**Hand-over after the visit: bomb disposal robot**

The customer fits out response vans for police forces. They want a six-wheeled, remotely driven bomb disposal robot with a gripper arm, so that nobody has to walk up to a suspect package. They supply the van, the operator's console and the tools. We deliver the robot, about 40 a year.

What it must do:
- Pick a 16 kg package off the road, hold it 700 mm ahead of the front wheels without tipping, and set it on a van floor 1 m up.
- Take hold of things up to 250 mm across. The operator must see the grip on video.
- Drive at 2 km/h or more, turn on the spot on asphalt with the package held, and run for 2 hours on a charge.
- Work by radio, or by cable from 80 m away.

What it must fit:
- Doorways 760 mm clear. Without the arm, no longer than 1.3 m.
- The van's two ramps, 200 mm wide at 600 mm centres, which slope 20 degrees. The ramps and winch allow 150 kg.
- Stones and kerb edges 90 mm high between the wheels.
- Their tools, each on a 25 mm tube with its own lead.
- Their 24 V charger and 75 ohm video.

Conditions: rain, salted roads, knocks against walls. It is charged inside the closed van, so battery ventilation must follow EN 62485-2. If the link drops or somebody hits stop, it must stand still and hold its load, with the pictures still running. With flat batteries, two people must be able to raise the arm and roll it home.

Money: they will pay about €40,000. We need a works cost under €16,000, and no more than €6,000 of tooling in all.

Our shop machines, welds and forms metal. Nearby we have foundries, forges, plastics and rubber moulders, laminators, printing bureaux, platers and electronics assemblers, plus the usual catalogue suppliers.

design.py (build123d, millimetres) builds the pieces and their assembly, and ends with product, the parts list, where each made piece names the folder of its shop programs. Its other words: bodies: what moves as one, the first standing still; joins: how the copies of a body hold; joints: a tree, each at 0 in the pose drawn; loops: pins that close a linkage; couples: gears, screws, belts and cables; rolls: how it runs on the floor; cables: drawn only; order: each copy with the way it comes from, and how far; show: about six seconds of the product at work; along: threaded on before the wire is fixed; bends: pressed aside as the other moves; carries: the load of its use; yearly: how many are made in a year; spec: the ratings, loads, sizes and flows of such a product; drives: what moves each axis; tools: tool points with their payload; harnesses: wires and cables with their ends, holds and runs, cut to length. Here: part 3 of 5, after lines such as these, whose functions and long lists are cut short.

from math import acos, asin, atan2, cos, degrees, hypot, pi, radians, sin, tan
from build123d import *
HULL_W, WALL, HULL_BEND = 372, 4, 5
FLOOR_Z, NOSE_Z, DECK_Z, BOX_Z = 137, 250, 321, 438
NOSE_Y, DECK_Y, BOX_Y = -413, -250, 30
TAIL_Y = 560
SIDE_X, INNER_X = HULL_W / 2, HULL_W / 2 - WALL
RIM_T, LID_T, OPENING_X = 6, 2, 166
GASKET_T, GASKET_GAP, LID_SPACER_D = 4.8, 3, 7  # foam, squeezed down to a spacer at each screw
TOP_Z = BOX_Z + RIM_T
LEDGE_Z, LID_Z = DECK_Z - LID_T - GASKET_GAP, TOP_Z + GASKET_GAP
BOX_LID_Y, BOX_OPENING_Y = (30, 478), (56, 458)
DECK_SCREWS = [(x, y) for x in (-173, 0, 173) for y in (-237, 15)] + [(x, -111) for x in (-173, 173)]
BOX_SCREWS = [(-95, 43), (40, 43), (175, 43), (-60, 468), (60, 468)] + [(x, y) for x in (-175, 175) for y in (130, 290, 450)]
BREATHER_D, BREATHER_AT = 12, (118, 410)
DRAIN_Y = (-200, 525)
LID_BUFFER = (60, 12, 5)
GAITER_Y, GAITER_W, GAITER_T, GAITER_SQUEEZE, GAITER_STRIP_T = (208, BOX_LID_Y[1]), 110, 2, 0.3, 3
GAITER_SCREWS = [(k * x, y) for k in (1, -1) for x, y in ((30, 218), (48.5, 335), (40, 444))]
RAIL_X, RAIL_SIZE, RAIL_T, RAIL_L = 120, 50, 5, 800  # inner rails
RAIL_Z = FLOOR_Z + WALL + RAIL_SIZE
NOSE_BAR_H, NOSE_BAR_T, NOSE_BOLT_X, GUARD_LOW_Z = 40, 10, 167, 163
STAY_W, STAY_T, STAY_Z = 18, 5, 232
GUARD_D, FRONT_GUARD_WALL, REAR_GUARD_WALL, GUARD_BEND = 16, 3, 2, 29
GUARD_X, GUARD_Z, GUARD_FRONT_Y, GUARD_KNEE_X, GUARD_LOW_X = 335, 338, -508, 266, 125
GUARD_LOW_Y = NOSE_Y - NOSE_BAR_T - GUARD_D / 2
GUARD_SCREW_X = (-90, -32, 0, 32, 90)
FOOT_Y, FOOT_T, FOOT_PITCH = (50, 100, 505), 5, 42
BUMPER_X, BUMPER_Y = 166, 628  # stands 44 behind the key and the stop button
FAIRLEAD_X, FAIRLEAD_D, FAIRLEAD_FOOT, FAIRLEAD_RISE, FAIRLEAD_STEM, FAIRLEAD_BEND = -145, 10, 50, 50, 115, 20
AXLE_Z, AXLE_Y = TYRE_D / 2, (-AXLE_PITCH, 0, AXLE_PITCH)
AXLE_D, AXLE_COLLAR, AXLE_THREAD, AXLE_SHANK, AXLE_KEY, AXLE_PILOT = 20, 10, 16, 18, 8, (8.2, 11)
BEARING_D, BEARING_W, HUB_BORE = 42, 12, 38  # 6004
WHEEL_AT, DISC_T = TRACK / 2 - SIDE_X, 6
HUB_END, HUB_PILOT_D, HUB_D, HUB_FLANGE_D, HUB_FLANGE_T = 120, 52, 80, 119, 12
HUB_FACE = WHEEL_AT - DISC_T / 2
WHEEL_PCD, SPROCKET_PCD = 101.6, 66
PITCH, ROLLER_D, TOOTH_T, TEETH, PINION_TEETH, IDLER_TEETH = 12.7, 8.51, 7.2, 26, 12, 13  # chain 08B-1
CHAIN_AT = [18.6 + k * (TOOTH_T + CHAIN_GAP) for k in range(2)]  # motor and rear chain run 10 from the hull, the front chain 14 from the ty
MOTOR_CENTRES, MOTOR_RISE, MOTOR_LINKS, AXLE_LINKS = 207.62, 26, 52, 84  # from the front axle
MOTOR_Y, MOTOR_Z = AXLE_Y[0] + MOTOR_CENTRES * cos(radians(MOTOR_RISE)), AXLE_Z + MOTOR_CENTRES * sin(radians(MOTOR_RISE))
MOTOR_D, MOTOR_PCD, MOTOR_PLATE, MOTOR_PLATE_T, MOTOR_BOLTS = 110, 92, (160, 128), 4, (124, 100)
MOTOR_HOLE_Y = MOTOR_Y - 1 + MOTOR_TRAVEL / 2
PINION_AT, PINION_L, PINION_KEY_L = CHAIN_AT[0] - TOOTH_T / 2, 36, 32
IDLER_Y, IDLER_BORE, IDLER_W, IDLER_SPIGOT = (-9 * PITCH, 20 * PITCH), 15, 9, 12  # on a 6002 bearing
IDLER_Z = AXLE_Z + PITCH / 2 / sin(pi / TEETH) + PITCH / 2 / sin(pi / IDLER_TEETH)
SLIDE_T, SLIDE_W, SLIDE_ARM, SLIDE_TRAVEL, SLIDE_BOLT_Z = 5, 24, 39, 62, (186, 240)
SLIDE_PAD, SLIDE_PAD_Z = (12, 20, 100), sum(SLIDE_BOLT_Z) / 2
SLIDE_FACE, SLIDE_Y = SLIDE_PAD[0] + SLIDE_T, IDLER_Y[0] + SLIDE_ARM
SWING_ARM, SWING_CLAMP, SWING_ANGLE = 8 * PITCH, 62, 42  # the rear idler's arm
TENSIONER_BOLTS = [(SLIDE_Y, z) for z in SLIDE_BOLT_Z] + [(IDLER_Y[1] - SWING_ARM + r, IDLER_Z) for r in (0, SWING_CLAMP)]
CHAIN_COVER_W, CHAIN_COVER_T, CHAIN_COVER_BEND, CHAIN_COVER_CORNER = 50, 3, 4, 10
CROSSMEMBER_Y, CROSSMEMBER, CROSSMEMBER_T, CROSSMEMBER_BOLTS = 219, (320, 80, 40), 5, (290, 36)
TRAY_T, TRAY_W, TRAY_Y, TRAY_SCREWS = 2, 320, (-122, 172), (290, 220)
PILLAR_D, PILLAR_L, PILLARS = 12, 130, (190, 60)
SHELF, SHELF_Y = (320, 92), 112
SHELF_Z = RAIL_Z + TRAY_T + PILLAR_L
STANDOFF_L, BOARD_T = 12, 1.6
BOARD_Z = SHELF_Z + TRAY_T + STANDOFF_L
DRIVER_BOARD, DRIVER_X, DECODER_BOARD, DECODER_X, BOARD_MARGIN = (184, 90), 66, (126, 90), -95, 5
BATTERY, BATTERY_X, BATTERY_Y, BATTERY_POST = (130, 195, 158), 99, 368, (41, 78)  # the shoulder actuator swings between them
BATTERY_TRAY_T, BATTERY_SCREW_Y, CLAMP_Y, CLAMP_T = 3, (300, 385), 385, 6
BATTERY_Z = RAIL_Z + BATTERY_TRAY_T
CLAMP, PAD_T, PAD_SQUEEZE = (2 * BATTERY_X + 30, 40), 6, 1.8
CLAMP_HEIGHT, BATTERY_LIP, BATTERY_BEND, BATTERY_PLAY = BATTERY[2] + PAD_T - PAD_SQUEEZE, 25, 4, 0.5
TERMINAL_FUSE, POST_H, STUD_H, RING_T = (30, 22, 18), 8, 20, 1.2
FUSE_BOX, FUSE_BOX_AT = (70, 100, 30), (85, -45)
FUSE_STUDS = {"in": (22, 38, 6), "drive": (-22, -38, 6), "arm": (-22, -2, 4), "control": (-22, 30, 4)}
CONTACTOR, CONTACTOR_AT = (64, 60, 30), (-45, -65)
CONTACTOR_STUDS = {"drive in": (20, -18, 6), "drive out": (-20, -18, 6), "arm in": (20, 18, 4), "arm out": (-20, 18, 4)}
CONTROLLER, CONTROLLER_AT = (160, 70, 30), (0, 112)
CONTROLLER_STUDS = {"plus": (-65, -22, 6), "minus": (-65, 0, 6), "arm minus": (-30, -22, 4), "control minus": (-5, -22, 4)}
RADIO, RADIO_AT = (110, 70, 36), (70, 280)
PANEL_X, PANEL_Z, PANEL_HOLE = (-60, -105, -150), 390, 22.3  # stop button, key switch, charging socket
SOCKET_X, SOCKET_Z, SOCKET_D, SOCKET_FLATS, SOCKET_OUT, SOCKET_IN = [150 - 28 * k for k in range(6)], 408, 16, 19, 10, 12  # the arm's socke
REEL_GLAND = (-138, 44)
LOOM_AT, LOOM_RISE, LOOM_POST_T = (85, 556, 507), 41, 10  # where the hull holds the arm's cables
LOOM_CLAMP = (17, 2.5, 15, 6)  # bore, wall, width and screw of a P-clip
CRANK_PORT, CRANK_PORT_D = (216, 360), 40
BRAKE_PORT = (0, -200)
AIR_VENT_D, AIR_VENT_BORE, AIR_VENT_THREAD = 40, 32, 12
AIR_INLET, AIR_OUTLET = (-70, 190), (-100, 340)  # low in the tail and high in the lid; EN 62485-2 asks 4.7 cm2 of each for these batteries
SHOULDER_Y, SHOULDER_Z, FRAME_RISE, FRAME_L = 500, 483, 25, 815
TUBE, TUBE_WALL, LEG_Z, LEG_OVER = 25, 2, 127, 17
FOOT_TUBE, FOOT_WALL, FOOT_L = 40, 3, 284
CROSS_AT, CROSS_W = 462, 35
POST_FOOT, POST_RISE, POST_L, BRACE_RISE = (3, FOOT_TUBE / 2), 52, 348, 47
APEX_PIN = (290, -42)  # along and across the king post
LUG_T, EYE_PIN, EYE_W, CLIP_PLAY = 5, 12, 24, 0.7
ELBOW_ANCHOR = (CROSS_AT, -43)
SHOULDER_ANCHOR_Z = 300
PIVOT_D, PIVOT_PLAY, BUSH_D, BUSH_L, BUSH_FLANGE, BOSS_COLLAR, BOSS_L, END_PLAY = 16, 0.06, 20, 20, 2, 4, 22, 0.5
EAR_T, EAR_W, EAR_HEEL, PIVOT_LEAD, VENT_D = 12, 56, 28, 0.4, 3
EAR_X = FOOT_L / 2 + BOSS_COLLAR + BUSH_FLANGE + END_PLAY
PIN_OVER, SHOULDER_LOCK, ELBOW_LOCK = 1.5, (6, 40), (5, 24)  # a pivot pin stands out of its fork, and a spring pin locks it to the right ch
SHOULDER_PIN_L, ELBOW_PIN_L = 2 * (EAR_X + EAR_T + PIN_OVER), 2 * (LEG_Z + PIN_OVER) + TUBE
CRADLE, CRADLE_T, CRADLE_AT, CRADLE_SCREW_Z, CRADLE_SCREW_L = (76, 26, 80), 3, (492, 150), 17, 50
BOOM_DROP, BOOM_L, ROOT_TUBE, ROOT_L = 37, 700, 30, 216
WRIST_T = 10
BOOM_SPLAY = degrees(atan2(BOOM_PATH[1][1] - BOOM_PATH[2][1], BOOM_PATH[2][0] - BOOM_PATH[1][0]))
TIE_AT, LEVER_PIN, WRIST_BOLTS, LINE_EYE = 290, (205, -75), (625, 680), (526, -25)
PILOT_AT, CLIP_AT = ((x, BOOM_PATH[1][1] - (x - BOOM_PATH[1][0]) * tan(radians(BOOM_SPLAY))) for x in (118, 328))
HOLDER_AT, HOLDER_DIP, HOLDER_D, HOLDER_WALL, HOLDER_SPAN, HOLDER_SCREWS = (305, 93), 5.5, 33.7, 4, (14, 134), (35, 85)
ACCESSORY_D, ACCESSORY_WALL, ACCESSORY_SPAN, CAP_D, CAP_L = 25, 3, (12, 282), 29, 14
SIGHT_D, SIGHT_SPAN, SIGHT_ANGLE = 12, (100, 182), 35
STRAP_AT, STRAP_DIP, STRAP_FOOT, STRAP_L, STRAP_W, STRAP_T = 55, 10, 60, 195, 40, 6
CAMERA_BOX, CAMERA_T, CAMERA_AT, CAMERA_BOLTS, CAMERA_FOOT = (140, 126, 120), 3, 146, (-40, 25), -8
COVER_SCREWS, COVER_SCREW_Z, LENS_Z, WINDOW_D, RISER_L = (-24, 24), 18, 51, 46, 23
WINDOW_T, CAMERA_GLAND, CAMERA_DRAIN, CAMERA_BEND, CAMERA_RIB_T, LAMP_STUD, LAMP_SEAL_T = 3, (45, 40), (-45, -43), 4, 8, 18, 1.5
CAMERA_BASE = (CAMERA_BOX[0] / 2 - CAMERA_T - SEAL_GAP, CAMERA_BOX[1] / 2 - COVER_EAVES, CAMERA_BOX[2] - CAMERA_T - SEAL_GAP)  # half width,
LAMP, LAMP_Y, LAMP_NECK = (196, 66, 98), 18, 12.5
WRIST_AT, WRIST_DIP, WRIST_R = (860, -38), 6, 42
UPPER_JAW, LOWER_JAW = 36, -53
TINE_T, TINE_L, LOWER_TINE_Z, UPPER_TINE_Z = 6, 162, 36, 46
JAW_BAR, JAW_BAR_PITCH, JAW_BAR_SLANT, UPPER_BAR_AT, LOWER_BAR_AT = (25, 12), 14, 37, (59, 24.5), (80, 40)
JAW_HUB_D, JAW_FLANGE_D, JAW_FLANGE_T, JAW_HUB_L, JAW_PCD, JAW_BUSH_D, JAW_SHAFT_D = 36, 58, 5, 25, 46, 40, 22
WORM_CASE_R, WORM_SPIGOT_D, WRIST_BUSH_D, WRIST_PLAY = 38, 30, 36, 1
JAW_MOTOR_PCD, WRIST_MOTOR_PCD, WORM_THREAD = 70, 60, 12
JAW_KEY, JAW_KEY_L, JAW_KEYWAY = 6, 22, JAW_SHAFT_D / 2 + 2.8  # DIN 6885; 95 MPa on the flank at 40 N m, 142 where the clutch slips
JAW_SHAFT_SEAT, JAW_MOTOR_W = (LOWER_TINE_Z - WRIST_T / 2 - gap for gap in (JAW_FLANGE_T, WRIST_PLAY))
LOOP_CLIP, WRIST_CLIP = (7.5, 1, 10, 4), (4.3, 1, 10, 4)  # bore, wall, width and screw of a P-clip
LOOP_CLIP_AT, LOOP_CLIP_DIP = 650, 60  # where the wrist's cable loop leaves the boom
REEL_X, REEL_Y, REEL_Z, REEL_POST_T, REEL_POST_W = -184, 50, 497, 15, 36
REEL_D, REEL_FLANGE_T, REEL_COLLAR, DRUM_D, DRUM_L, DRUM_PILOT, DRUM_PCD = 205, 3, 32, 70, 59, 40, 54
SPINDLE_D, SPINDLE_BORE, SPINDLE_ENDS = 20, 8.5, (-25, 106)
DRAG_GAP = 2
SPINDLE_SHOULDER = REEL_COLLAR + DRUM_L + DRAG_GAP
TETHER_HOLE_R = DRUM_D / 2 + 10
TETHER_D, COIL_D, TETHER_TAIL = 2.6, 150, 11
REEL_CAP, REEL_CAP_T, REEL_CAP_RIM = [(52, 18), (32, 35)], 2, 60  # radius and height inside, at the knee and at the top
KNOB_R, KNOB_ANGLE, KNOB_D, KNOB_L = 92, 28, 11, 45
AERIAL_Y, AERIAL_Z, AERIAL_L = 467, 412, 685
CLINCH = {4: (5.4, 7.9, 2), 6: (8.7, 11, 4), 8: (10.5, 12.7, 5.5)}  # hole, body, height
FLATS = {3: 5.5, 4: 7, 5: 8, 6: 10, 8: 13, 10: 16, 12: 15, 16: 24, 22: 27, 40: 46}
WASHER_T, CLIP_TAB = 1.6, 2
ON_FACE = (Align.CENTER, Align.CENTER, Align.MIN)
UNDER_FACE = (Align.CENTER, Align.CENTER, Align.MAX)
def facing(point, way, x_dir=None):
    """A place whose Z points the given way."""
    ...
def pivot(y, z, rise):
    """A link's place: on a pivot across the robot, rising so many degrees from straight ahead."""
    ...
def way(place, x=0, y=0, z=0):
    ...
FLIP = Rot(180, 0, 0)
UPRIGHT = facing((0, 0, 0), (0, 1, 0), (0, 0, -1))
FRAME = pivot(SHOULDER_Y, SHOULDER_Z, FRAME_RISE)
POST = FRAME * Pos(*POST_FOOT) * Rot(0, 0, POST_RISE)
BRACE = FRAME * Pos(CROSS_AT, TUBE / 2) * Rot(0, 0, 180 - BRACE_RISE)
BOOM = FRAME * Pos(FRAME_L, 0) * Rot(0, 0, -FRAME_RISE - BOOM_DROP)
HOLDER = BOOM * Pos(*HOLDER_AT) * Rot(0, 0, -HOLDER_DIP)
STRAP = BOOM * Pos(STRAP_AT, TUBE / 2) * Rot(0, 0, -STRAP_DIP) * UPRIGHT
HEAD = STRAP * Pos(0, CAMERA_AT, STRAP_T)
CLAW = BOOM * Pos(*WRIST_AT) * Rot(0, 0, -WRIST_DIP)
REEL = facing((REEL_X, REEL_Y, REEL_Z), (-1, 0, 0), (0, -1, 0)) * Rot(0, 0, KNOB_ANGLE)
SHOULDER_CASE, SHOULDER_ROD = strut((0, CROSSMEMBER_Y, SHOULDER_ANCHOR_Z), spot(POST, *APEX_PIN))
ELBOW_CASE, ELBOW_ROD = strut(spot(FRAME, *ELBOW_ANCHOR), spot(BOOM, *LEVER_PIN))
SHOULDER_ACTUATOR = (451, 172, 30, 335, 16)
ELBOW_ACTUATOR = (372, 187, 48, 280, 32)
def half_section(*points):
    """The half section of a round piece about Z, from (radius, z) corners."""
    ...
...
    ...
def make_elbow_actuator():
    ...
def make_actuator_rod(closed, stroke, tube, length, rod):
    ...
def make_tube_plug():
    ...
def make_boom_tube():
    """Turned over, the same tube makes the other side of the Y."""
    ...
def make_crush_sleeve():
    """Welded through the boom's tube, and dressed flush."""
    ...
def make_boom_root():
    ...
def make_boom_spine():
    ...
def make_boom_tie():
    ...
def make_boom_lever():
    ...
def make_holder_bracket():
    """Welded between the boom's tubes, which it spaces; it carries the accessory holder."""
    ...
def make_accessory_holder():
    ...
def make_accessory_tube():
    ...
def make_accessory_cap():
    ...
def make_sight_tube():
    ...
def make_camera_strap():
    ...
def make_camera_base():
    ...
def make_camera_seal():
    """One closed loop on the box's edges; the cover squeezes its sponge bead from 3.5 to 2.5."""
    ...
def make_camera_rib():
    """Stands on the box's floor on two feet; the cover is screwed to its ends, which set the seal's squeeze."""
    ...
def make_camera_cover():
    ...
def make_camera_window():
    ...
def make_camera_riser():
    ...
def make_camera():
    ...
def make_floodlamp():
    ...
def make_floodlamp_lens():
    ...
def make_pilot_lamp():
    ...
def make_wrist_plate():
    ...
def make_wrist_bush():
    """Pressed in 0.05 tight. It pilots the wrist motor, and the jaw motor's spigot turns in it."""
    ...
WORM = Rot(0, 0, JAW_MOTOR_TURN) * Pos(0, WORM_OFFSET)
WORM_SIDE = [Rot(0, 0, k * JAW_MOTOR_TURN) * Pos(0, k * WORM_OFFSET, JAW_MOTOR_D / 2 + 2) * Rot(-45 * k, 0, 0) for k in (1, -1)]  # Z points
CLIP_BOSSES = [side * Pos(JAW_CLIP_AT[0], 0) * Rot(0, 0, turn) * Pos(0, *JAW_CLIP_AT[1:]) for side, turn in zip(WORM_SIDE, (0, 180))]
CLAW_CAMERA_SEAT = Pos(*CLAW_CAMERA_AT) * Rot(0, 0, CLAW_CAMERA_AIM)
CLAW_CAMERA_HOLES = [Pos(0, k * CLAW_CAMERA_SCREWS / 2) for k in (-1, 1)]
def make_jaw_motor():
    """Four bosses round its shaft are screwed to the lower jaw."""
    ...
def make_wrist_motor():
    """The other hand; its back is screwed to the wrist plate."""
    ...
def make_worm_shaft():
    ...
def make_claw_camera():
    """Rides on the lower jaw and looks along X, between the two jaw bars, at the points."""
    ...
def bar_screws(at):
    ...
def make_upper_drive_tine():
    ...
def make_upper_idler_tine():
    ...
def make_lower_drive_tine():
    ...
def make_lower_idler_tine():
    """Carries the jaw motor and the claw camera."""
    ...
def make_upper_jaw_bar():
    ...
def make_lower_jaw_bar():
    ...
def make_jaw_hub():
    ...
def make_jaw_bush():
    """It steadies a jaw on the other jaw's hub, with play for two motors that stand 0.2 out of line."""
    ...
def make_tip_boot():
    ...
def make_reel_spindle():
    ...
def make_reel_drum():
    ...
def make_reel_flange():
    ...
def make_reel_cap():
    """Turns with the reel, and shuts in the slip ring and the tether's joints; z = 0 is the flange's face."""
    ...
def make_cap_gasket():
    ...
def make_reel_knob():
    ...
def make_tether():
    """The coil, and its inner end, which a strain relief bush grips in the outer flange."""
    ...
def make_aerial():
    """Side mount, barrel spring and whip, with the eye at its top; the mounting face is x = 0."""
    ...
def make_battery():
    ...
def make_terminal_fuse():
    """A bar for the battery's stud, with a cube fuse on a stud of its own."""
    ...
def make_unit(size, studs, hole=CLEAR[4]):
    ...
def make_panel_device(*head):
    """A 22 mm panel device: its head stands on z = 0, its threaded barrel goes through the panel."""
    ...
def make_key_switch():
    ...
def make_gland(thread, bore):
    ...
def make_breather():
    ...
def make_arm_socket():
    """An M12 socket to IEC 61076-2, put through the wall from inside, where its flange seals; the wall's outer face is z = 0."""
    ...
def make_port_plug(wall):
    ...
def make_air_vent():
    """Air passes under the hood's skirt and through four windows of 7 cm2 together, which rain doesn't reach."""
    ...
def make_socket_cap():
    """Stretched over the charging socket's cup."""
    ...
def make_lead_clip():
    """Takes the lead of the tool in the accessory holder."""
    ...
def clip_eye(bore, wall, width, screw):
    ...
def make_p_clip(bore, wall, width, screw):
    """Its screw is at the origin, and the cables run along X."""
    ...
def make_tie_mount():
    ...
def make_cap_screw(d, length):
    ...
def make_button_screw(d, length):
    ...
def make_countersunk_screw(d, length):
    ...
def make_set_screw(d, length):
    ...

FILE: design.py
def make_bolt(d, length):
    with BuildPart() as bolt:
        with BuildSketch():
            RegularPolygon(FLATS[d] / 2, 6, major_radius=False)
        extrude(amount=0.66 * d)
        Cylinder(d / 2, length, align=UNDER_FACE)
    return bolt.part


def make_wing_screw(d, length):
    with BuildPart() as screw:
        with BuildSketch(Plane.YZ):
            for k in (-1, 1):
                SlotCenterPoint((k * 1.2 * d, 1.3 * d), (k * 1.9 * d, 1.9 * d), 1.3 * d)
        extrude(amount=0.2 * d, both=True)
        Cone(d, 0.8 * d, 1.3 * d, align=ON_FACE)
        Cylinder(d / 2, length, align=UNDER_FACE)
    return screw.part


def make_nut(d, height, insert=0, flats=0):
    with BuildPart() as nut:
        with BuildSketch():
            RegularPolygon((flats or FLATS[d]) / 2, 6, major_radius=False)
        extrude(amount=height)
        if insert:
            with Locations((0, 0, height)):
                Cone(0.47 * FLATS[d], 0.4 * FLATS[d], insert, align=ON_FACE)
        Hole(d / 2)
    return nut.part


def make_clinch_nut(d):
    hole, body, height = CLINCH[d]
    with BuildPart() as nut:
        revolve(half_section((d / 2, -0.9), (hole / 2, -0.9), (hole / 2, 0), (body / 2, 0), (body / 2, height), (d / 2, height)), Axis.Z)
    return nut.part


def make_wave_washer():
    """Three waves, pressed down from a free height of 3."""
    thickness, steps = 0.3, 24
    with BuildPart() as washer:
        for half in (0, steps // 2):
            for k in range(half, half + steps // 2 + 1):
                with BuildSketch(Plane.XZ.rotated((0, 0, k * 360 / steps))):
                    with Locations((12.75, DRAG_GAP / 2 * (1 + cos(6 * pi * k / steps)))):
                        Rectangle(4.5, thickness)
            loft(ruled=True)
    return washer.part


def make_spring_pin(d, length):
    with BuildPart() as pin:
        Cylinder(d / 2 + 0.02, length)
        chamfer(pin.edges().filter_by(GeomType.CIRCLE), 0.5)
        Hole(0.3 * d)
        Box(d, 0.6, length, align=(Align.MIN, Align.CENTER, Align.CENTER), mode=Mode.SUBTRACT)
    return pin.part


def make_e_clip():
    with BuildPart() as clip:
        with BuildSketch():
            Circle(18.5 / 2)
            Circle(9 / 2, mode=Mode.SUBTRACT)
            Rectangle(10, 7.6, align=(Align.MIN, Align.CENTER), mode=Mode.SUBTRACT)
        extrude(amount=1.1)
    return clip.part


def make_bearing_outer_ring():
    """With its balls and seals."""
    with BuildPart() as ring:
        revolve(half_section((17.5, 0), (BEARING_D / 2, 0), (BEARING_D / 2, BEARING_W), (17.5, BEARING_W), (17.5, BEARING_W - 0.3), (13.55, BEARING_W - 0.3), (13.55, 0.3), (17.5, 0.3)), Axis.Z)
    return ring.part


def make_slip_ring():
    with BuildPart() as ring:
        revolve(half_section((0, -18), (4.2, -18), (4.2, 0), (6, 0), (6, 2), (2.05, 2), (2.05, -8), (3, -8), (3, -12), (0, -12)), Axis.Z)
    return ring.part


def make_slip_ring_rotor():
    with BuildPart() as rotor:
        revolve(half_section((0, -11.9), (2.9, -11.9), (2.9, -8.1), (2, -8.1), (2, 6), (0, 6)), Axis.Z)
    return rotor.part


# ---------------------------------------------------------------- places

SIDES = (1, -1)  # left, right
UP, DOWN, AHEAD, ASTERN, LEFT, RIGHT = (0, 0, 1), (0, 0, -1), (0, -1, 0), (0, 1, 0), (1, 0, 0), (-1, 0, 0)


def flank(side, y, z, out=0):
    """A place on the hull's side, facing outward."""
    return facing((side * (SIDE_X + out), y, z), (side, 0, 0))


def lift(z):
    return Pos(0, 0, z)


def grid(pitches):
    return [(i * pitches[0] / 2, j * pitches[1] / 2) for i in (-1, 1) for j in (-1, 1)]


def circle(diameter, count, start=0):
    return [Rot(0, 0, start + k * 360 / count) * Pos(diameter / 2, 0) for k in range(count)]


def both_ends(place, z):
    return [place * lift(z), place * FLIP * lift(z)]


def lug_pair(place, gap=TUBE / 2, thickness=LUG_T):
    return [place * lift(gap), place * lift(-gap - thickness)]


BEHIND_WALL = lift(-WALL) * FLIP
ACROSS = Rot(0, -90, 0)
LENGTHWISE = facing((0, 0, 0), (1, 0, 0), (0, 0, -1))
AXLES = [flank(k, y, AXLE_Z) for k in SIDES for y in AXLE_Y]
HUB_CHAINS = [(1, 0), (1, 0), (0,)] * 2  # the planes of each hub's sprockets, from its shoulder inward
MOTOR_CHAIN_AT = facing((0, AXLE_Y[0], AXLE_Z), LEFT) * Rot(0, 0, MOTOR_RISE)
PINION_SEAT = Vector(way(MOTOR_CHAIN_AT, *(MOTOR_CHAIN[18] - Vector(MOTOR_CENTRES, 0))))
MOTORS = [facing((k * SIDE_X, MOTOR_Y, MOTOR_Z), (k, 0, 0), way(MOTOR_CHAIN_AT, y=1)) for k in SIDES]
PINIONS = [facing((k * SIDE_X, MOTOR_Y, MOTOR_Z), (k, 0, 0), tuple(PINION_SEAT.cross(Vector(k, 0, 0)))) for k in SIDES]
PLATE_SCREWS = [flank(k, MOTOR_HOLE_Y + y, MOTOR_Z + z) for k in SIDES for y, z in grid(MOTOR_BOLTS)]
FOOT_SCREWS = [flank(k, y, GUARD_Z + j * FOOT_PITCH / 2) for k in SIDES for y in FOOT_Y for j in (-1, 1)]
IDLERS = [(facing((k * SIDE_X, y, IDLER_Z), (k, 0, 0), (0, -k, 0)), out) for k in SIDES for y, out in zip(IDLER_Y, reversed(CHAIN_AT))]
SLIDE_BOLTS = [flank(k, y, z) for k in SIDES for y, z in TENSIONER_BOLTS]
SLIDE_SEATS = [place * lift(out) for place, out in zip(SLIDE_BOLTS, (SLIDE_FACE, SLIDE_FACE, SLIDE_T, SLIDE_T) * 2)]
TAIL = facing((0, TAIL_Y, GUARD_Z), ASTERN)
BUMPER_SCREWS = [TAIL * Pos(x, y) for x, y in grid((2 * BUMPER_X, FOOT_PITCH))]
FAIRLEAD = facing((FAIRLEAD_X, BUMPER_Y, GUARD_Z + (GUARD_D + FAIRLEAD_D) / 2), ASTERN, RIGHT)
BREATHERS = [facing((0, y, FLOOR_Z), DOWN) for y in DRAIN_Y] + [facing((BREATHER_AT[0], BOX_Y, BREATHER_AT[1]), AHEAD), HEAD * Pos(*CAMERA_DRAIN) * FLIP]
AIR_VENTS = [(facing((AIR_INLET[0], TAIL_Y, AIR_INLET[1]), ASTERN), WALL), (Pos(*AIR_OUTLET, LID_Z + LID_T), LID_T)]
LID_TOP = lift(LID_Z + LID_T)
STRIP_TOP = LID_TOP * lift(GAITER_T - GAITER_SQUEEZE + GAITER_STRIP_T)
NOSE_BOLTS = [facing((x, NOSE_Y, z), AHEAD) for x, z in ((NOSE_BOLT_X, GUARD_LOW_Z), (-NOSE_BOLT_X, GUARD_LOW_Z), (0, STAY_Z))]
LID_HOLES = [Pos(x, y, LEDGE_Z) for x, y in DECK_SCREWS] + [Pos(x, y, TOP_Z) for x, y in BOX_SCREWS]
GUARD_FACE = facing((0, GUARD_LOW_Y - GUARD_D / 2, GUARD_LOW_Z), AHEAD)
CHANNEL_BOLTS = [Pos(x, CROSSMEMBER_Y + y, RAIL_Z) for x, y in grid(CROSSMEMBER_BOLTS)]
PILLAR_FEET = [Pos(x, SHELF_Y + y, RAIL_Z + TRAY_T) for x, y in grid(PILLARS)]
STANDOFFS = [Pos(x, SHELF_Y + y, SHELF_Z + TRAY_T) for x, y in BOARD_SCREWS]
TRAY = lift(RAIL_Z + TRAY_T)
BATTERIES = [Pos(k * BATTERY_X, BATTERY_Y, BATTERY_Z) * Rot(0, 0, 90 - 90 * k) for k in SIDES]
POSTS = [place * Pos(BATTERY_POST[0], k * BATTERY_POST[1], BATTERY[2] + POST_H) for place in BATTERIES for k in (-1, 1)]  # plus, two of the link, minus
FUSED_POST = POSTS[0] * Pos(-TERMINAL_FUSE[0], 0, TERMINAL_FUSE[2])
STUDS = [(TRAY * Pos(x + u, y + v, size[2] + POST_H), d) for size, (x, y), studs in (
    (FUSE_BOX, FUSE_BOX_AT, FUSE_STUDS), (CONTACTOR, CONTACTOR_AT, CONTACTOR_STUDS), (CONTROLLER, CONTROLLER_AT, CONTROLLER_STUDS)) for u, v, d in studs.values()]
CLAMP_FOOT = Pos(0, CLAMP_Y, BATTERY_Z)
RADIO_PLACE = facing((RADIO_AT[0], TAIL_Y - WALL, RADIO_AT[1]), AHEAD)
PANEL = [facing((x, TAIL_Y, PANEL_Z), ASTERN) for x in PANEL_X]
SOCKETS = [facing((x, TAIL_Y, SOCKET_Z), ASTERN) for x in SOCKET_X]
TIE_MOUNT_Y, TIE_MOUNT_Z = (180, 295, 410), (385, 415)
TIE_MOUNTS = [flank(k, y, z) * BEHIND_WALL * Rot(0, 0, 90) for k, z in ((1, TIE_MOUNT_Z[0]), (-1, TIE_MOUNT_Z[0]), (-1, TIE_MOUNT_Z[1])) for y in TIE_MOUNT_Y]
TIE_MOUNTS += [TRAY * Pos(k * (TRAY_W / 2 - 12), sum(TRAY_Y) / 2) for k in SIDES]
SHOULDER = pivot(SHOULDER_Y, SHOULDER_Z, 0)
LOOM = Pos(LOOM_AT[0], 0) * pivot(*LOOM_AT[1:], LOOM_RISE)
LOOM_SCREW = LOOM * Pos(-Vector(clip_eye(*LOOM_CLAMP)))
CRADLE_PLACE = FRAME * facing((CRADLE_AT[0], -TUBE / 2, CRADLE_AT[1]), (0, -1, 0), (0, 0, 1))
CRADLE_SCREW = facing((0, -CRADLE[0] / 2, CRADLE_SCREW_Z), (0, -1, 0))
EYES = [pivot(CROSSMEMBER_Y, SHOULDER_ANCHOR_Z, 0), POST * Pos(*APEX_PIN), FRAME * Pos(*ELBOW_ANCHOR), BOOM * Pos(*LEVER_PIN)]
SHAFT_ENDS = ([p * lift(PINION_AT + PINION_L) for p in PINIONS] + [SHOULDER * FLIP * lift(SHOULDER_PIN_L / 2), BOOM * FLIP * lift(ELBOW_PIN_L / 2)]
              + [p * lift(out + IDLER_W / 2) for p, out in IDLERS])
ACCESSORY = HOLDER * Pos(0, ACCESSORY_D / 2 - HOLDER_D / 2 + HOLDER_WALL) * LENGTHWISE
PILOT = BOOM * Pos(PILOT_AT[0], TUBE / 2, -PILOT_AT[1]) * UPRIGHT
COVER_HOLES = [HEAD * facing((k * CAMERA_BOX[0] / 2, y, COVER_SCREW_Z), (k, 0, 0)) for k in SIDES for y in COVER_SCREWS]
LAMP_HOLE = HEAD * Pos(0, LAMP_Y, CAMERA_BOX[2])
LAMP_FOOT = LAMP_HOLE * lift(LAMP_SEAL_T)
UPPER, LOWER = CLAW * Rot(0, 0, UPPER_JAW), CLAW * Rot(0, 0, LOWER_JAW) * FLIP
JAWS = [(UPPER, UPPER_TINE_Z, UPPER_BAR_AT), (LOWER, LOWER_TINE_Z, LOWER_BAR_AT)]
TINES = [jaw * lift(z) for jaw, half, _ in JAWS for z in (-half - TINE_T, half)]
JAW_HUBS = [TINES[0] * lift(-JAW_FLANGE_T), LOWER * FLIP * lift(LOWER_TINE_Z - JAW_FLANGE_T)]
JAW_MOTORS = [CLAW * FLIP * lift(WRIST_T / 2 + WRIST_PLAY), CLAW * lift(WRIST_T / 2)]  # grip, wrist
JAW_SIDES = [motor * side for motor, side in zip(JAW_MOTORS, WORM_SIDE)]
JAW_CLIPS = [BOOM * Pos(LOOP_CLIP_AT, 0, -TUBE - WRIST_T / 2) * Rot(0, 0, 180 - LOOP_CLIP_DIP) * FLIP, JAW_MOTORS[0] * CLIP_BOSSES[0],
             BOOM * Pos(LOOP_CLIP_AT, 0, TUBE + WRIST_T / 2) * Rot(0, 0, -LOOP_CLIP_DIP), JAW_MOTORS[1] * CLIP_BOSSES[1]]
TIE_MOUNTS += [JAW_MOTORS[0] * WORM * facing((-8, 12, 13), (0, 1, 0), (0, 0, 1))]
CLAW_CAMERA_PLACE = TINES[3] * CLAW_CAMERA_SEAT * FLIP
JAW_SHAFTS = [JAW_MOTORS[0] * Rot(0, 0, -UPPER_JAW - 90), JAW_MOTORS[1] * Rot(0, 0, LOWER_JAW - 90)]
REEL_FLANGES = [REEL * lift(REEL_COLLAR + z) for z in (1, DRUM_L - 1 - REEL_FLANGE_T)]
REEL_FACE = REEL_FLANGES[1] * lift(REEL_FLANGE_T)

if __name__ == "__main__":
    def at(places, piece):
        return [place * piece for place in places]

    assembly = Compound(children=[
        Location() * make_hull_pan(),  # Hull pan-1
        Pos(INNER_X, 0, 0) * make_left_side(),  # Left side-1
        Pos(-SIDE_X, 0, 0) * make_right_side(),  # Right side-1
        Pos(0, BOX_Y, BOX_Z) * make_box_front(),  # Box front-1
        lift(LEDGE_Z - RIM_T) * make_deck_frame(),  # Deck frame-1
        lift(BOX_Z) * make_top_frame(),  # Top frame-1
        *at([facing((k * RAIL_X, 0, RAIL_Z), DOWN, (0, k, 0)) for k in SIDES], make_inner_rail()),  # Inner rail
        *at(AXLES, make_axle_boss()),  # Axle boss
        *at([Pos(k * (SIDE_X + SLIDE_PAD[0] / 2), SLIDE_Y, SLIDE_PAD_Z) for k in SIDES], make_slide_pad()),  # Slide pad
        *at([Pos(k * (SIDE_X + CHAIN_COVER_W / 2), 0) for k in SIDES], make_chain_cover()),  # Chain cover
        *at(lug_pair(SHOULDER, EAR_X, EAR_T), make_shoulder_ear()),  # Shoulder ear
        pivot(REEL_Y, REEL_Z, 0) * lift(-REEL_X - REEL_POST_T) * make_reel_post(),  # Reel post-1
        LOOM_SCREW * Rot(0, 0, -LOOM_RISE) * lift(-LOOM_POST_T) * make_loom_post(),  # Loom post-1
        LOOM_SCREW * make_p_clip(*LOOM_CLAMP),  # Loom clamp-1
        LOOM_SCREW * lift(CLIP_TAB) * make_button_screw(6, 12),  # Loom screw-1
        *at([p * BEHIND_WALL for p in PLATE_SCREWS[:4] + FOOT_SCREWS + PLATE_SCREWS[4:]] + [HEAD * Pos(0, y, CAMERA_T) for y in CAMERA_BOLTS] + [p * BEHIND_WALL for p in BUMPER_SCREWS], make_clinch_nut(6)),  # Clinch nut M6
        *at([p * BEHIND_WALL for p in SLIDE_BOLTS + NOSE_BOLTS] + [p * lift(-RAIL_T) * FLIP for p in CHANNEL_BOLTS] + [Pos(0, CLAMP_Y, RAIL_Z) * FLIP], make_clinch_nut(8)),  # Clinch nut M8
        *at([Pos(x, y, RAIL_Z) * FLIP for x, y in UNIT_SCREWS] + [Pos(x, y, LID_Z) * FLIP for x, y in GAITER_SCREWS], make_clinch_nut(4)),  # Clinch nut M4
        lift(LEDGE_Z + (GASKET_GAP - GASKET_T) / 2) * make_deck_gasket(),  # Deck gasket-1
        lift(LEDGE_Z + GASKET_GAP) * make_deck_lid(),  # Deck lid-1
        lift(TOP_Z + (GASKET_GAP - GASKET_T) / 2) * make_box_gasket(),  # Box gasket-1
        lift(LID_Z) * make_box_lid(),  # Box lid-1

        LID_TOP * Pos(0, BOX_LID_Y[0] + LID_BUFFER[1] / 2) * make_lid_buffer(),  # Lid buffer-1
        LID_TOP * make_gaiter(),  # Gaiter-1
        *at([STRIP_TOP * lift(-GAITER_STRIP_T / 2) * Rot(0, 90 - 90 * k, 0) for k in SIDES], make_gaiter_strip()),  # Gaiter strip
        *at([STRIP_TOP * Pos(x, y) for x, y in GAITER_SCREWS], make_button_screw(4, 10)),  # Gaiter screw
        *at(BREATHERS, make_breather()),  # Breather drain
        *at([p for p, _ in AIR_VENTS], make_air_vent()),  # Air vent
        *at([p * lift(-wall) * FLIP for p, wall in AIR_VENTS], make_nut(AIR_VENT_D, 6)),  # Vent nut
        flank(-1, *CRANK_PORT) * make_port_plug(WALL),  # Crank port plug-1
        Pos(*BRAKE_PORT, DECK_Z) * make_port_plug(LID_T),  # Brake port plug-1
        *at(LID_HOLES, make_ring(LID_SPACER_D, 4.3, GASKET_GAP)),  # Lid spacer
        *at([p * lift(GASKET_GAP + LID_T) for p in LID_HOLES], make_button_screw(4, 12)),  # Lid screw
        facing((0, NOSE_Y - NOSE_BAR_T / 2, FLOOR_Z + NOSE_BAR_H / 2), AHEAD) * make_nose_bar(),  # Nose bar-1
        *at([p * lift(NOSE_BAR_T) for p in NOSE_BOLTS[:2]], make_bolt(8, 20)),  # Nose bolt
        GUARD_FACE * make_nose_stay(),  # Nose stay-1
        NOSE_BOLTS[2] * make_ring(16, 8.4, WASHER_T),  # Stay washer-1
        NOSE_BOLTS[2] * lift(WASHER_T) * make_stay_spacer(),  # Stay spacer-1
        NOSE_BOLTS[2] * lift(NOSE_BAR_T + GUARD_D + STAY_T) * make_button_screw(8, 40),  # Stay screw-1
        Location() * make_front_guard(),  # Front guard rail-1
        *at([GUARD_FACE * Pos(x, 0) for x in GUARD_SCREW_X if x], make_button_screw(6, 25)),  # Guard screw
        GUARD_FACE * lift(STAY_T) * make_button_screw(6, 30),  # Centre guard screw-1
        *at([flank(k, sum(FOOT_Y[1:]) / 2, GUARD_Z, FOOT_T) for k in SIDES], make_rear_guard()),  # Rear guard rail
        TAIL * lift(FOOT_T) * make_tail_bumper(),  # Tail bumper-1
        FAIRLEAD * make_fairlead(),  # Tether fairlead-1
        *at([flank(k, y, GUARD_Z) for k in SIDES for y in FOOT_Y] + [TAIL * Pos(k * BUMPER_X, 0) for k in SIDES], make_guard_foot()),  # Guard foot
        *at([p * lift(FOOT_T) for p in FOOT_SCREWS + BUMPER_SCREWS], make_button_screw(6, 16)),  # Foot screw

        *at(AXLES, make_stub_axle()),  # Stub axle
        *at([a * lift(HUB_END) for a in AXLES], make_nut(16, 14.8, 4.8)),  # Axle nut
        *at(AXLES, make_wheel_hub()),  # Wheel hub
        *at([a * lift(z) for a in AXLES for z in (AXLE_COLLAR, HUB_END - BEARING_W)], make_ring(27, AXLE_D, BEARING_W)),  # Bearing inner ring
        *at([a * lift(z) for a in AXLES for z in (AXLE_COLLAR, HUB_END - BEARING_W)], make_bearing_outer_ring()),  # Bearing outer ring
        *at([a * lift(AXLE_COLLAR + BEARING_W) for a in AXLES], make_bearing_spacer()),  # Bearing spacer
        *at([a * lift(CHAIN_AT[c]) for a, chains in zip(AXLES, HUB_CHAINS) for c in chains], make_sprocket()),  # Sprocket
        *at([a * lift(CHAIN_AT[0] + TOOTH_T / 2) for a in AXLES[2::3]], make_long_spacer()),  # Long sprocket spacer
        *at([a * lift(CHAIN_AT[0] + TOOTH_T / 2) for a in AXLES[:2] + AXLES[3:5]], make_short_spacer()),  # Short sprocket spacer
        *at([a * lift(CHAIN_AT[0] - TOOTH_T / 2) * p * FLIP for a in AXLES for p in circle(SPROCKET_PCD, 4)], make_cap_screw(6, 45)),  # Sprocket screw
        *at([a * lift(WHEEL_AT) for a in AXLES], make_rim()),  # Rim
        *at([a * lift(WHEEL_AT) for a in AXLES], make_tyre()),  # Tyre
        *at([a * lift(HUB_FACE + DISC_T) * p for a in AXLES for p in circle(WHEEL_PCD, 4, 45)], make_bolt(8, 20)),  # Wheel bolt
        *at([pivot(0, AXLE_Z, rise) * lift(-k * (SIDE_X + CHAIN_AT[c])) for k in SIDES for c, rise in ((1, 0), (0, 180))], make_chain(AXLE_CHAIN)),  # Axle chain
        *at([MOTOR_CHAIN_AT * lift(k * (SIDE_X + CHAIN_AT[0])) for k in SIDES], make_chain(MOTOR_CHAIN)),  # Motor chain
        *at([Pos(k * (SIDE_X + SLIDE_FACE - SLIDE_T / 2), IDLER_Y[0], IDLER_Z) for k in SIDES], make_idler_slide()),  # Idler slide
        *at([Pos(k * (SIDE_X + SLIDE_T / 2), IDLER_Y[1] - SWING_ARM, IDLER_Z) for k in SIDES], make_idler_arm()),  # Idler arm
        *at([p * lift(SLIDE_FACE) for p, _ in IDLERS[0::2]], make_front_idler_post()),  # Front idler post
        *at([p * lift(SLIDE_T) for p, _ in IDLERS[1::2]], make_rear_idler_post()),  # Rear idler post
        *at([p * lift(out - IDLER_W / 2) for p, out in IDLERS], make_ring(20.5, IDLER_BORE, IDLER_W)),  # Idler inner ring
        *at([p * lift(out) for p, out in IDLERS], make_idler_sprocket()),  # Idler sprocket
        *at(SLIDE_SEATS, make_ring(16, 8.4, WASHER_T)),  # Slide washer
        *at([p * lift(WASHER_T) for p in SLIDE_SEATS[:2] + SLIDE_SEATS[4:6]], make_bolt(8, 30)),  # Slide screw
        *at([p * lift(WASHER_T) for p in SLIDE_SEATS[2:4] + SLIDE_SEATS[6:]], make_bolt(8, 20)),  # Idler arm screw
        *at([Pos(x, MOTOR_Y, MOTOR_Z) for x in (SIDE_X, -SIDE_X - MOTOR_PLATE_T)], make_motor_plate()),  # Motor plate
        *at([p * lift(MOTOR_PLATE_T) for p in PLATE_SCREWS], make_ring(12, 6.4, WASHER_T)),  # Plate washer
        *at([p * lift(MOTOR_PLATE_T + WASHER_T) for p in PLATE_SCREWS], make_bolt(6, 16)),  # Plate screw
        *at(MOTORS, make_drive_motor()),  # Drive motor
        *at([m * lift(MOTOR_PLATE_T) * p for m in MOTORS for p in circle(MOTOR_PCD, 4)], make_button_screw(6, 16)),  # Motor screw
        *at(PINIONS, make_output_shaft(20, 25, 30, PINION_AT, PINION_L, 6, PINION_KEY_L, 8)),  # Drive motor shaft
        *at([p * Pos(0, 6.4, PINION_AT + (PINION_L - 0.5) / 2) for p in PINIONS], make_key(6, PINION_KEY_L)),  # Pinion key
        *at([p * lift(PINION_AT) for p in PINIONS], make_pinion()),  # Pinion
        *at(SHAFT_ENDS, make_ring(23, 8.4, 4)),  # End washer
        *at([p * lift(4) for p in SHAFT_ENDS], make_button_screw(8, 16)),  # End screw

        Pos(0, CROSSMEMBER_Y, RAIL_Z) * make_crossmember(),  # Crossmember-1
        *at(lug_pair(EYES[0]), make_anchor_lug()),  # Anchor lug
        *at([p * lift(CROSSMEMBER_T) for p in CHANNEL_BOLTS], make_cap_screw(8, 16)),  # Crossmember screw
        Pos(0, BATTERY_Y, RAIL_Z) * make_battery_tray(),  # Battery tray-1
        *at([Pos(k * TRAY_SCREWS[0] / 2, y, BATTERY_Z) for k in SIDES for y in BATTERY_SCREW_Y], make_countersunk_screw(4, 10)),  # Battery tray screw
        *at(BATTERIES, make_battery()),  # Battery
        POSTS[0] * make_terminal_fuse(),  # Terminal fuse-1
        *at([POSTS[0] * lift(3)] + [p * lift(RING_T) for p in [FUSED_POST, *POSTS[1:]] + [q for q, d in STUDS if d == 6]], make_nut(6, 5.2, 1.8)),  # Terminal nut M6
        *at([p * lift(RING_T) for p, d in STUDS if d == 4], make_nut(4, 3.2, 1.8)),  # Terminal nut M4
        Pos(0, BATTERY_Y, BATTERY_Z) * make_battery_stop(),  # Battery stop-1
        CLAMP_FOOT * lift(BATTERY_TRAY_T) * make_clamp_spacer(),  # Clamp spacer-1
        CLAMP_FOOT * lift(CLAMP_HEIGHT - PAD_T) * make_clamp_pad(),  # Clamp pad-1
        CLAMP_FOOT * lift(CLAMP_HEIGHT + CLAMP_T / 2) * make_battery_clamp(),  # Battery clamp-1
        CLAMP_FOOT * lift(CLAMP_HEIGHT + CLAMP_T) * make_cap_screw(8, 180),  # Clamp screw-1
        lift(RAIL_Z) * make_power_tray(),  # Power tray-1
        *at([TRAY * Pos(x, y) for x, y in grid(TRAY_SCREWS)], make_button_screw(4, 8)),  # Tray screw
        TRAY * Pos(*FUSE_BOX_AT) * make_unit(FUSE_BOX, FUSE_STUDS),  # Fuse box-1
        TRAY * Pos(*CONTACTOR_AT) * make_unit(CONTACTOR, CONTACTOR_STUDS),  # Contactor-1
        TRAY * Pos(*CONTROLLER_AT) * make_unit(CONTROLLER, CONTROLLER_STUDS),  # Drive controller-1
        *at([TRAY * Pos(x, y, 6) for x, y in UNIT_SCREWS], make_button_screw(4, 12)),  # Unit screw
        *at(PILLAR_FEET, make_pillar()),  # Pillar
        *at([p * lift(-TRAY_T) * FLIP for p in PILLAR_FEET] + [p * lift(PILLAR_L + TRAY_T) for p in PILLAR_FEET], make_button_screw(4, 10)),  # Pillar screw
        Pos(0, SHELF_Y, SHELF_Z) * make_board_shelf(),  # Board shelf-1
        *at(STANDOFFS, make_nut(3, STANDOFF_L)),  # Standoff
        *at([p * lift(-TRAY_T) * FLIP for p in STANDOFFS] + [p * lift(STANDOFF_L + BOARD_T) for p in STANDOFFS], make_button_screw(3, 6)),  # Board screw
        Pos(DRIVER_X, SHELF_Y, BOARD_Z) * make_driver_board(),  # Arm driver board-1
        Pos(DECODER_X, SHELF_Y, BOARD_Z) * make_decoder_board(),  # Decoder board-1
        RADIO_PLACE * make_unit(RADIO, {}, hole=4),  # Radio unit-1
        *at([RADIO_PLACE * Pos(x, y) * BEHIND_WALL for x, y in unit_holes(RADIO)], make_button_screw(4, 10)),  # Radio screw
        PANEL[0] * make_panel_device((14.5, 8), (9, 8), (9, 16), (20, 16), (20, 23), (14, 28), (0, 29)),  # Stop button-1
        PANEL[1] * make_key_switch(),  # Key switch-1
        PANEL[2] * make_panel_device((14.5, 3), (10.5, 3), (10.5, 12), (8, 12), (8, 2), (0, 2)),  # Charging socket-1
        PANEL[2] * lift(12) * make_socket_cap(),  # Charging cap-1
        *at([p * BEHIND_WALL for p in PANEL], make_nut(22, 5)),  # Panel nut
        SOCKETS[0] * make_arm_socket(),  # Elbow socket-1
        SOCKETS[1] * make_arm_socket(),  # Arm socket-1
        SOCKETS[2] * make_arm_socket(),  # Wrist socket-1
        SOCKETS[3] * make_arm_socket(),  # Amber socket-1
        SOCKETS[4] * make_arm_socket(),  # Head socket-1
        SOCKETS[5] * make_arm_socket(),  # Video socket-1
        *at(SOCKETS, make_nut(SOCKET_D, 3, flats=SOCKET_FLATS)),  # Socket nut
        Pos(*REEL_GLAND, TOP_Z) * make_gland(12, 3),  # Reel gland-1
        *at(TIE_MOUNTS, make_tie_mount()),  # Tie mount
        Pos(SIDE_X, AERIAL_Y, AERIAL_Z) * make_aerial(),  # Aerial-1
        *at([flank(1, AERIAL_Y, AERIAL_Z) * BEHIND_WALL, REEL * lift(-REEL_POST_T) * FLIP, REEL * lift(SPINDLE_SHOULDER + 3)], make_nut(16, 8)),  # Thin nut

        FRAME * ACROSS * make_frame_foot(),  # Frame foot-1
        *at([FRAME * lift(-k * LEG_Z) for k in SIDES], make_frame_leg()),  # Frame leg
        FRAME * Pos(CROSS_AT, 0) * ACROSS * make_cross_tube(),  # Cross tube-1
        POST * make_king_post(),  # King post-1
        BRACE * make_king_brace(),  # King brace-1
        *at(lug_pair(EYES[1]), make_apex_plate()),  # Apex plate
        *at(lug_pair(EYES[2] * Rot(0, 0, 180)), make_elbow_lug()),  # Elbow lug
        CRADLE_PLACE * make_tool_cradle(),  # Tool cradle-1
        CRADLE_PLACE * CRADLE_SCREW * lift(-CRADLE_T) * FLIP * make_clinch_nut(6),  # Cradle nut-1
        CRADLE_PLACE * CRADLE_SCREW * lift(CRADLE_SCREW_L - 10) * make_wing_screw(6, CRADLE_SCREW_L),  # Cradle screw-1
        *at([p * LENGTHWISE for p in [FRAME * Pos(FRAME_L + LEG_OVER, 0, -k * LEG_Z) for k in SIDES] + [POST * Pos(POST_L, 0)]], make_tube_plug()),  # Tube plug
        *at(both_ends(FRAME, FOOT_L / 2), make_shoulder_boss()),  # Shoulder boss
        *at(both_ends(FRAME, FOOT_L / 2 + BOSS_COLLAR) + both_ends(BOOM, ROOT_L / 2 + BOSS_COLLAR), make_pivot_bush()),  # Pivot bush
        SHOULDER * Rot(0, 0, 90) * lift(-SHOULDER_PIN_L / 2) * make_shoulder_pin(),  # Shoulder pin-1
        SHOULDER * lift(EAR_X + EAR_T / 2) * LENGTHWISE * make_spring_pin(*SHOULDER_LOCK),  # Shoulder lock pin-1
        FRAME * Pos(FRAME_L, 0, -ELBOW_PIN_L / 2) * make_elbow_pin(),  # Elbow pin-1
        FRAME * Pos(FRAME_L, 0, LEG_Z) * UPRIGHT * make_spring_pin(*ELBOW_LOCK),  # Elbow lock pin-1
        SHOULDER_CASE * make_shoulder_actuator(),  # Shoulder actuator-1
        SHOULDER_ROD * make_actuator_rod(*SHOULDER_ACTUATOR),  # Shoulder actuator rod-1
        ELBOW_CASE * make_elbow_actuator(),  # Elbow actuator-1
        ELBOW_ROD * make_actuator_rod(*ELBOW_ACTUATOR),  # Elbow actuator rod-1
        *at([p * lift(-TUBE / 2 - LUG_T) for p in EYES], make_eye_pin()),  # Eye pin
        *at([p * lift(TUBE / 2 + LUG_T + CLIP_PLAY + 0.02) for p in EYES], make_e_clip()),  # E-clip

        BOOM * ACROSS * make_boom_root(),  # Boom root-1
        *at(both_ends(BOOM, ROOT_L / 2), make_elbow_boss()),  # Elbow boss
        *at([BOOM * FLIP, BOOM], make_boom_tube()),  # Boom tube
        *at([side * Pos(x, 0, WRIST_T / 2) for side in (BOOM * FLIP, BOOM) for x in WRIST_BOLTS], make_crush_sleeve()),  # Crush sleeve
        BOOM * make_boom_spine(),  # Boom spine-1
        BOOM * facing((TIE_AT, 0, 0), (0, -1, 0), (0, 0, 1)) * make_boom_tie(),  # Boom tie-1
        *at(lug_pair(EYES[3]), make_boom_lever()),  # Boom lever
        BOOM * make_holder_bracket(),  # Holder bracket-1
        HOLDER * Pos(HOLDER_SPAN[0], 0) * LENGTHWISE * make_accessory_holder(),  # Accessory holder-1
        HOLDER * Rot(-SIGHT_ANGLE, 0, 0) * Pos(SIGHT_SPAN[0], 0, (HOLDER_D + SIGHT_D) / 2) * LENGTHWISE * make_sight_tube(),  # Sight tube-1
        ACCESSORY * lift(ACCESSORY_SPAN[0]) * make_accessory_tube(),  # Accessory tube-1
        *at([ACCESSORY * lift(ACCESSORY_SPAN[0]) * FLIP, ACCESSORY * lift(ACCESSORY_SPAN[1])], make_accessory_cap()),  # Accessory cap
        *at([ACCESSORY * facing((0, ACCESSORY_D / 2 + 5, x), (0, 1, 0)) for x in HOLDER_SCREWS], make_set_screw(4, 5)),  # Holder screw
        STRAP * make_camera_strap(),  # Camera strap-1
        HEAD * make_camera_base(),  # Camera box-1
        *at([HEAD * Pos(0, y) for y in COVER_SCREWS], make_camera_rib()),  # Camera rib
        HEAD * make_camera_seal(),  # Camera seal-1
        HEAD * make_camera_cover(),  # Camera cover-1
        *at(COVER_HOLES, make_button_screw(4, 12)),  # Cover screw
        *at([HEAD * Pos(0, y, -STRAP_T) * FLIP for y in CAMERA_BOLTS], make_button_screw(6, 16)),  # Strap screw
        HEAD * facing((0, CAMERA_T - CAMERA_BASE[1], LENS_Z), ASTERN) * make_camera_window(),  # Camera window-1
        HEAD * Pos(*CAMERA_GLAND) * FLIP * make_gland(12, 6.5),  # Camera gland-1
        HEAD * Pos(*CAMERA_GLAND, CAMERA_T) * make_nut(12, 4),  # Gland nut-1
        HEAD * Pos(0, CAMERA_FOOT, CAMERA_T) * make_camera_riser(),  # Camera riser-1
        HEAD * Pos(0, CAMERA_FOOT, CAMERA_T + RISER_L) * make_camera(),  # Camera-1
        HEAD * Pos(0, CAMERA_FOOT, -STRAP_T) * FLIP * make_cap_screw(6.35, 38.1),  # Camera screw-1
        LAMP_HOLE * make_ring(30, 10.2, LAMP_SEAL_T),  # Lamp seal-1
        LAMP_FOOT * make_floodlamp(),  # Floodlamp-1
        LAMP_FOOT * facing((0, 6 - LAMP[1] / 2, LAMP_NECK + LAMP[2] / 2), AHEAD) * make_floodlamp_lens(),  # Floodlamp lens-1
        LAMP_HOLE * lift(-CAMERA_T) * FLIP * make_ring(30, 10.5, 2.5),  # Lamp washer-1
        LAMP_HOLE * lift(-CAMERA_T - 2.5) * FLIP * make_nut(10, 8.4),  # Lamp nut-1
        PILOT * make_pilot_lamp(),  # Amber lamp-1
        PILOT * lift(-TUBE) * FLIP * make_button_screw(6, 35),  # Amber lamp screw-1
        BOOM * Pos(CLIP_AT[0], -TUBE / 2, -CLIP_AT[1]) * UPRIGHT * FLIP * Rot(0, 0, BOOM_SPLAY) * make_lead_clip(),  # Lead clip-1

        BOOM * Pos(*WRIST_AT, -WRIST_T / 2) * make_wrist_plate(),  # Wrist plate-1
        CLAW * lift(-WRIST_T / 2) * make_wrist_bush(),  # Wrist bush-1
        *at([BOOM * Pos(x, 0, -TUBE - WRIST_T / 2) * FLIP for x in WRIST_BOLTS], make_bolt(8, 70)),  # Wrist bolt
        *at([BOOM * Pos(x, 0, TUBE + WRIST_T / 2) for x in WRIST_BOLTS], make_nut(8, 6.8, 2.4)),  # Wrist nut
        JAW_MOTORS[1] * make_wrist_motor(),  # Wrist motor-1
        JAW_SHAFTS[1] * lift(JAW_SHAFT_SEAT) * make_worm_shaft(),  # Wrist motor shaft-1
        *at([CLAW * FLIP * lift(WRIST_T / 2) * p for p in circle(WRIST_MOTOR_PCD, 4)], make_countersunk_screw(5, 20)),  # Wrist motor screw
        JAW_MOTORS[0] * make_jaw_motor(),  # Jaw motor-1
        JAW_SHAFTS[0] * lift(JAW_SHAFT_SEAT) * make_worm_shaft(),  # Jaw motor shaft-1
        *at([TINES[3] * lift(TINE_T) * p for p in circle(JAW_MOTOR_PCD, 4, LOWER_JAW)], make_button_screw(5, 16)),  # Jaw motor screw
        *at(JAW_CLIPS[:2], make_p_clip(*LOOP_CLIP)),  # Loop clip
        *at(JAW_CLIPS[2:], make_p_clip(*WRIST_CLIP)),  # Wrist lead clip
        *at([p * lift(CLIP_TAB) for p in JAW_CLIPS], make_button_screw(4, 8)),  # Clip screw

        CLAW_CAMERA_PLACE * make_claw_camera(),  # Claw camera-1
        *at([TINES[3] * CLAW_CAMERA_SEAT * p * lift(TINE_T) for p in CLAW_CAMERA_HOLES], make_button_screw(3, 10)),  # Claw camera screw
        *at([p * Pos(0, JAW_SHAFT_D / 2 - 0.6 * JAW_KEY, JAW_SHAFT_SEAT + (JAW_HUB_L - 0.5) / 2) for p in JAW_SHAFTS], make_key(JAW_KEY, JAW_KEY_L)),  # Jaw key
        *at(JAW_HUBS, make_jaw_hub()),  # Jaw hub
        *at([h * p * FLIP for h in JAW_HUBS for p in circle(JAW_PCD, 4, 45)], make_countersunk_screw(4, 10)),  # Jaw hub screw
        TINES[0] * make_upper_drive_tine(),  # Upper drive tine-1
        TINES[1] * make_upper_idler_tine(),  # Upper idler tine-1
        TINES[2] * make_lower_drive_tine(),  # Lower drive tine-1
        TINES[3] * make_lower_idler_tine(),  # Lower idler tine-1
        *at([TINES[1] * FLIP, TINES[3] * lift(TINE_T)], make_jaw_bush()),  # Jaw bush
        *at(TINES, make_tip_boot()),  # Tip boot
        UPPER * Pos(*UPPER_BAR_AT) * Rot(0, 0, JAW_BAR_SLANT) * make_upper_jaw_bar(),  # Upper jaw bar-1
        LOWER * Pos(*LOWER_BAR_AT) * Rot(0, 0, JAW_BAR_SLANT) * make_lower_jaw_bar(),  # Lower jaw bar-1
        *at([end for jaw, half, bar in JAWS for p in bar_screws(bar) for end in both_ends(jaw * p, half + TINE_T)], make_countersunk_screw(5, 16)),  # Jaw bar screw
        *at([p * lift(JAW_SHAFT_SEAT + JAW_HUB_L) for p in JAW_SHAFTS], make_ring(30, 6.4, 2)),  # Jaw washer
        *at([p * lift(JAW_SHAFT_SEAT + JAW_HUB_L + 2) for p in JAW_SHAFTS], make_button_screw(6, 16)),  # Jaw end screw

        REEL * make_reel_spindle(),  # Reel spindle-1
        REEL * lift(REEL_COLLAR) * make_reel_drum(),  # Reel drum-1
        *at(REEL_FLANGES, make_reel_flange()),  # Reel flange
        *at([REEL_FLANGES[0] * p * FLIP for p in circle(DRUM_PCD, 3)], make_cap_screw(5, 65)),  # Reel screw
        *at([REEL_FACE * p for p in circle(DRUM_PCD, 3)], make_nut(5, REEL_CAP[1][1])),  # Reel nut
        REEL_FACE * make_reel_cap(),  # Reel cap-1
        REEL_FACE * lift((GASKET_GAP - GASKET_T) / 2) * make_cap_gasket(),  # Cap gasket-1
        *at([REEL_FACE * p * lift(REEL_CAP[1][1] + REEL_CAP_T) for p in circle(DRUM_PCD, 3)], make_button_screw(5, 10)),  # Cap screw
        REEL_FLANGES[1] * Pos(KNOB_R, 0, REEL_FLANGE_T) * make_reel_knob(),  # Reel knob-1
        REEL_FLANGES[1] * Pos(KNOB_R, 0) * FLIP * make_button_screw(4, 12),  # Knob screw-1
        REEL_FLANGES[1] * Pos(-TETHER_HOLE_R, 0, REEL_FLANGE_T) * make_flanged_bush(TETHER_D, 8, REEL_FLANGE_T, 11, 4),  # Cable bush-1
        REEL_FLANGES[0] * lift(REEL_FLANGE_T) * make_tether(),  # Tether-1
        REEL * lift(REEL_COLLAR + DRUM_L) * make_wave_washer(),  # Drag washer-1
        REEL * lift(SPINDLE_SHOULDER) * make_ring(30, 17, 3),  # Reel washer-1
        REEL * lift(SPINDLE_ENDS[1]) * make_slip_ring(),  # Slip ring-1
        REEL * lift(SPINDLE_ENDS[1]) * make_slip_ring_rotor(),  # Slip ring rotor-1
    ])


# ---------------------------------------------------------------- product

def copies(piece, first, last=None, step=1):
    """The first so many copies of a piece, or those from first to last."""
    return [f"{piece}-{n}" for n in (range(1, first + 1) if last is None else range(first, last + 1, step))]
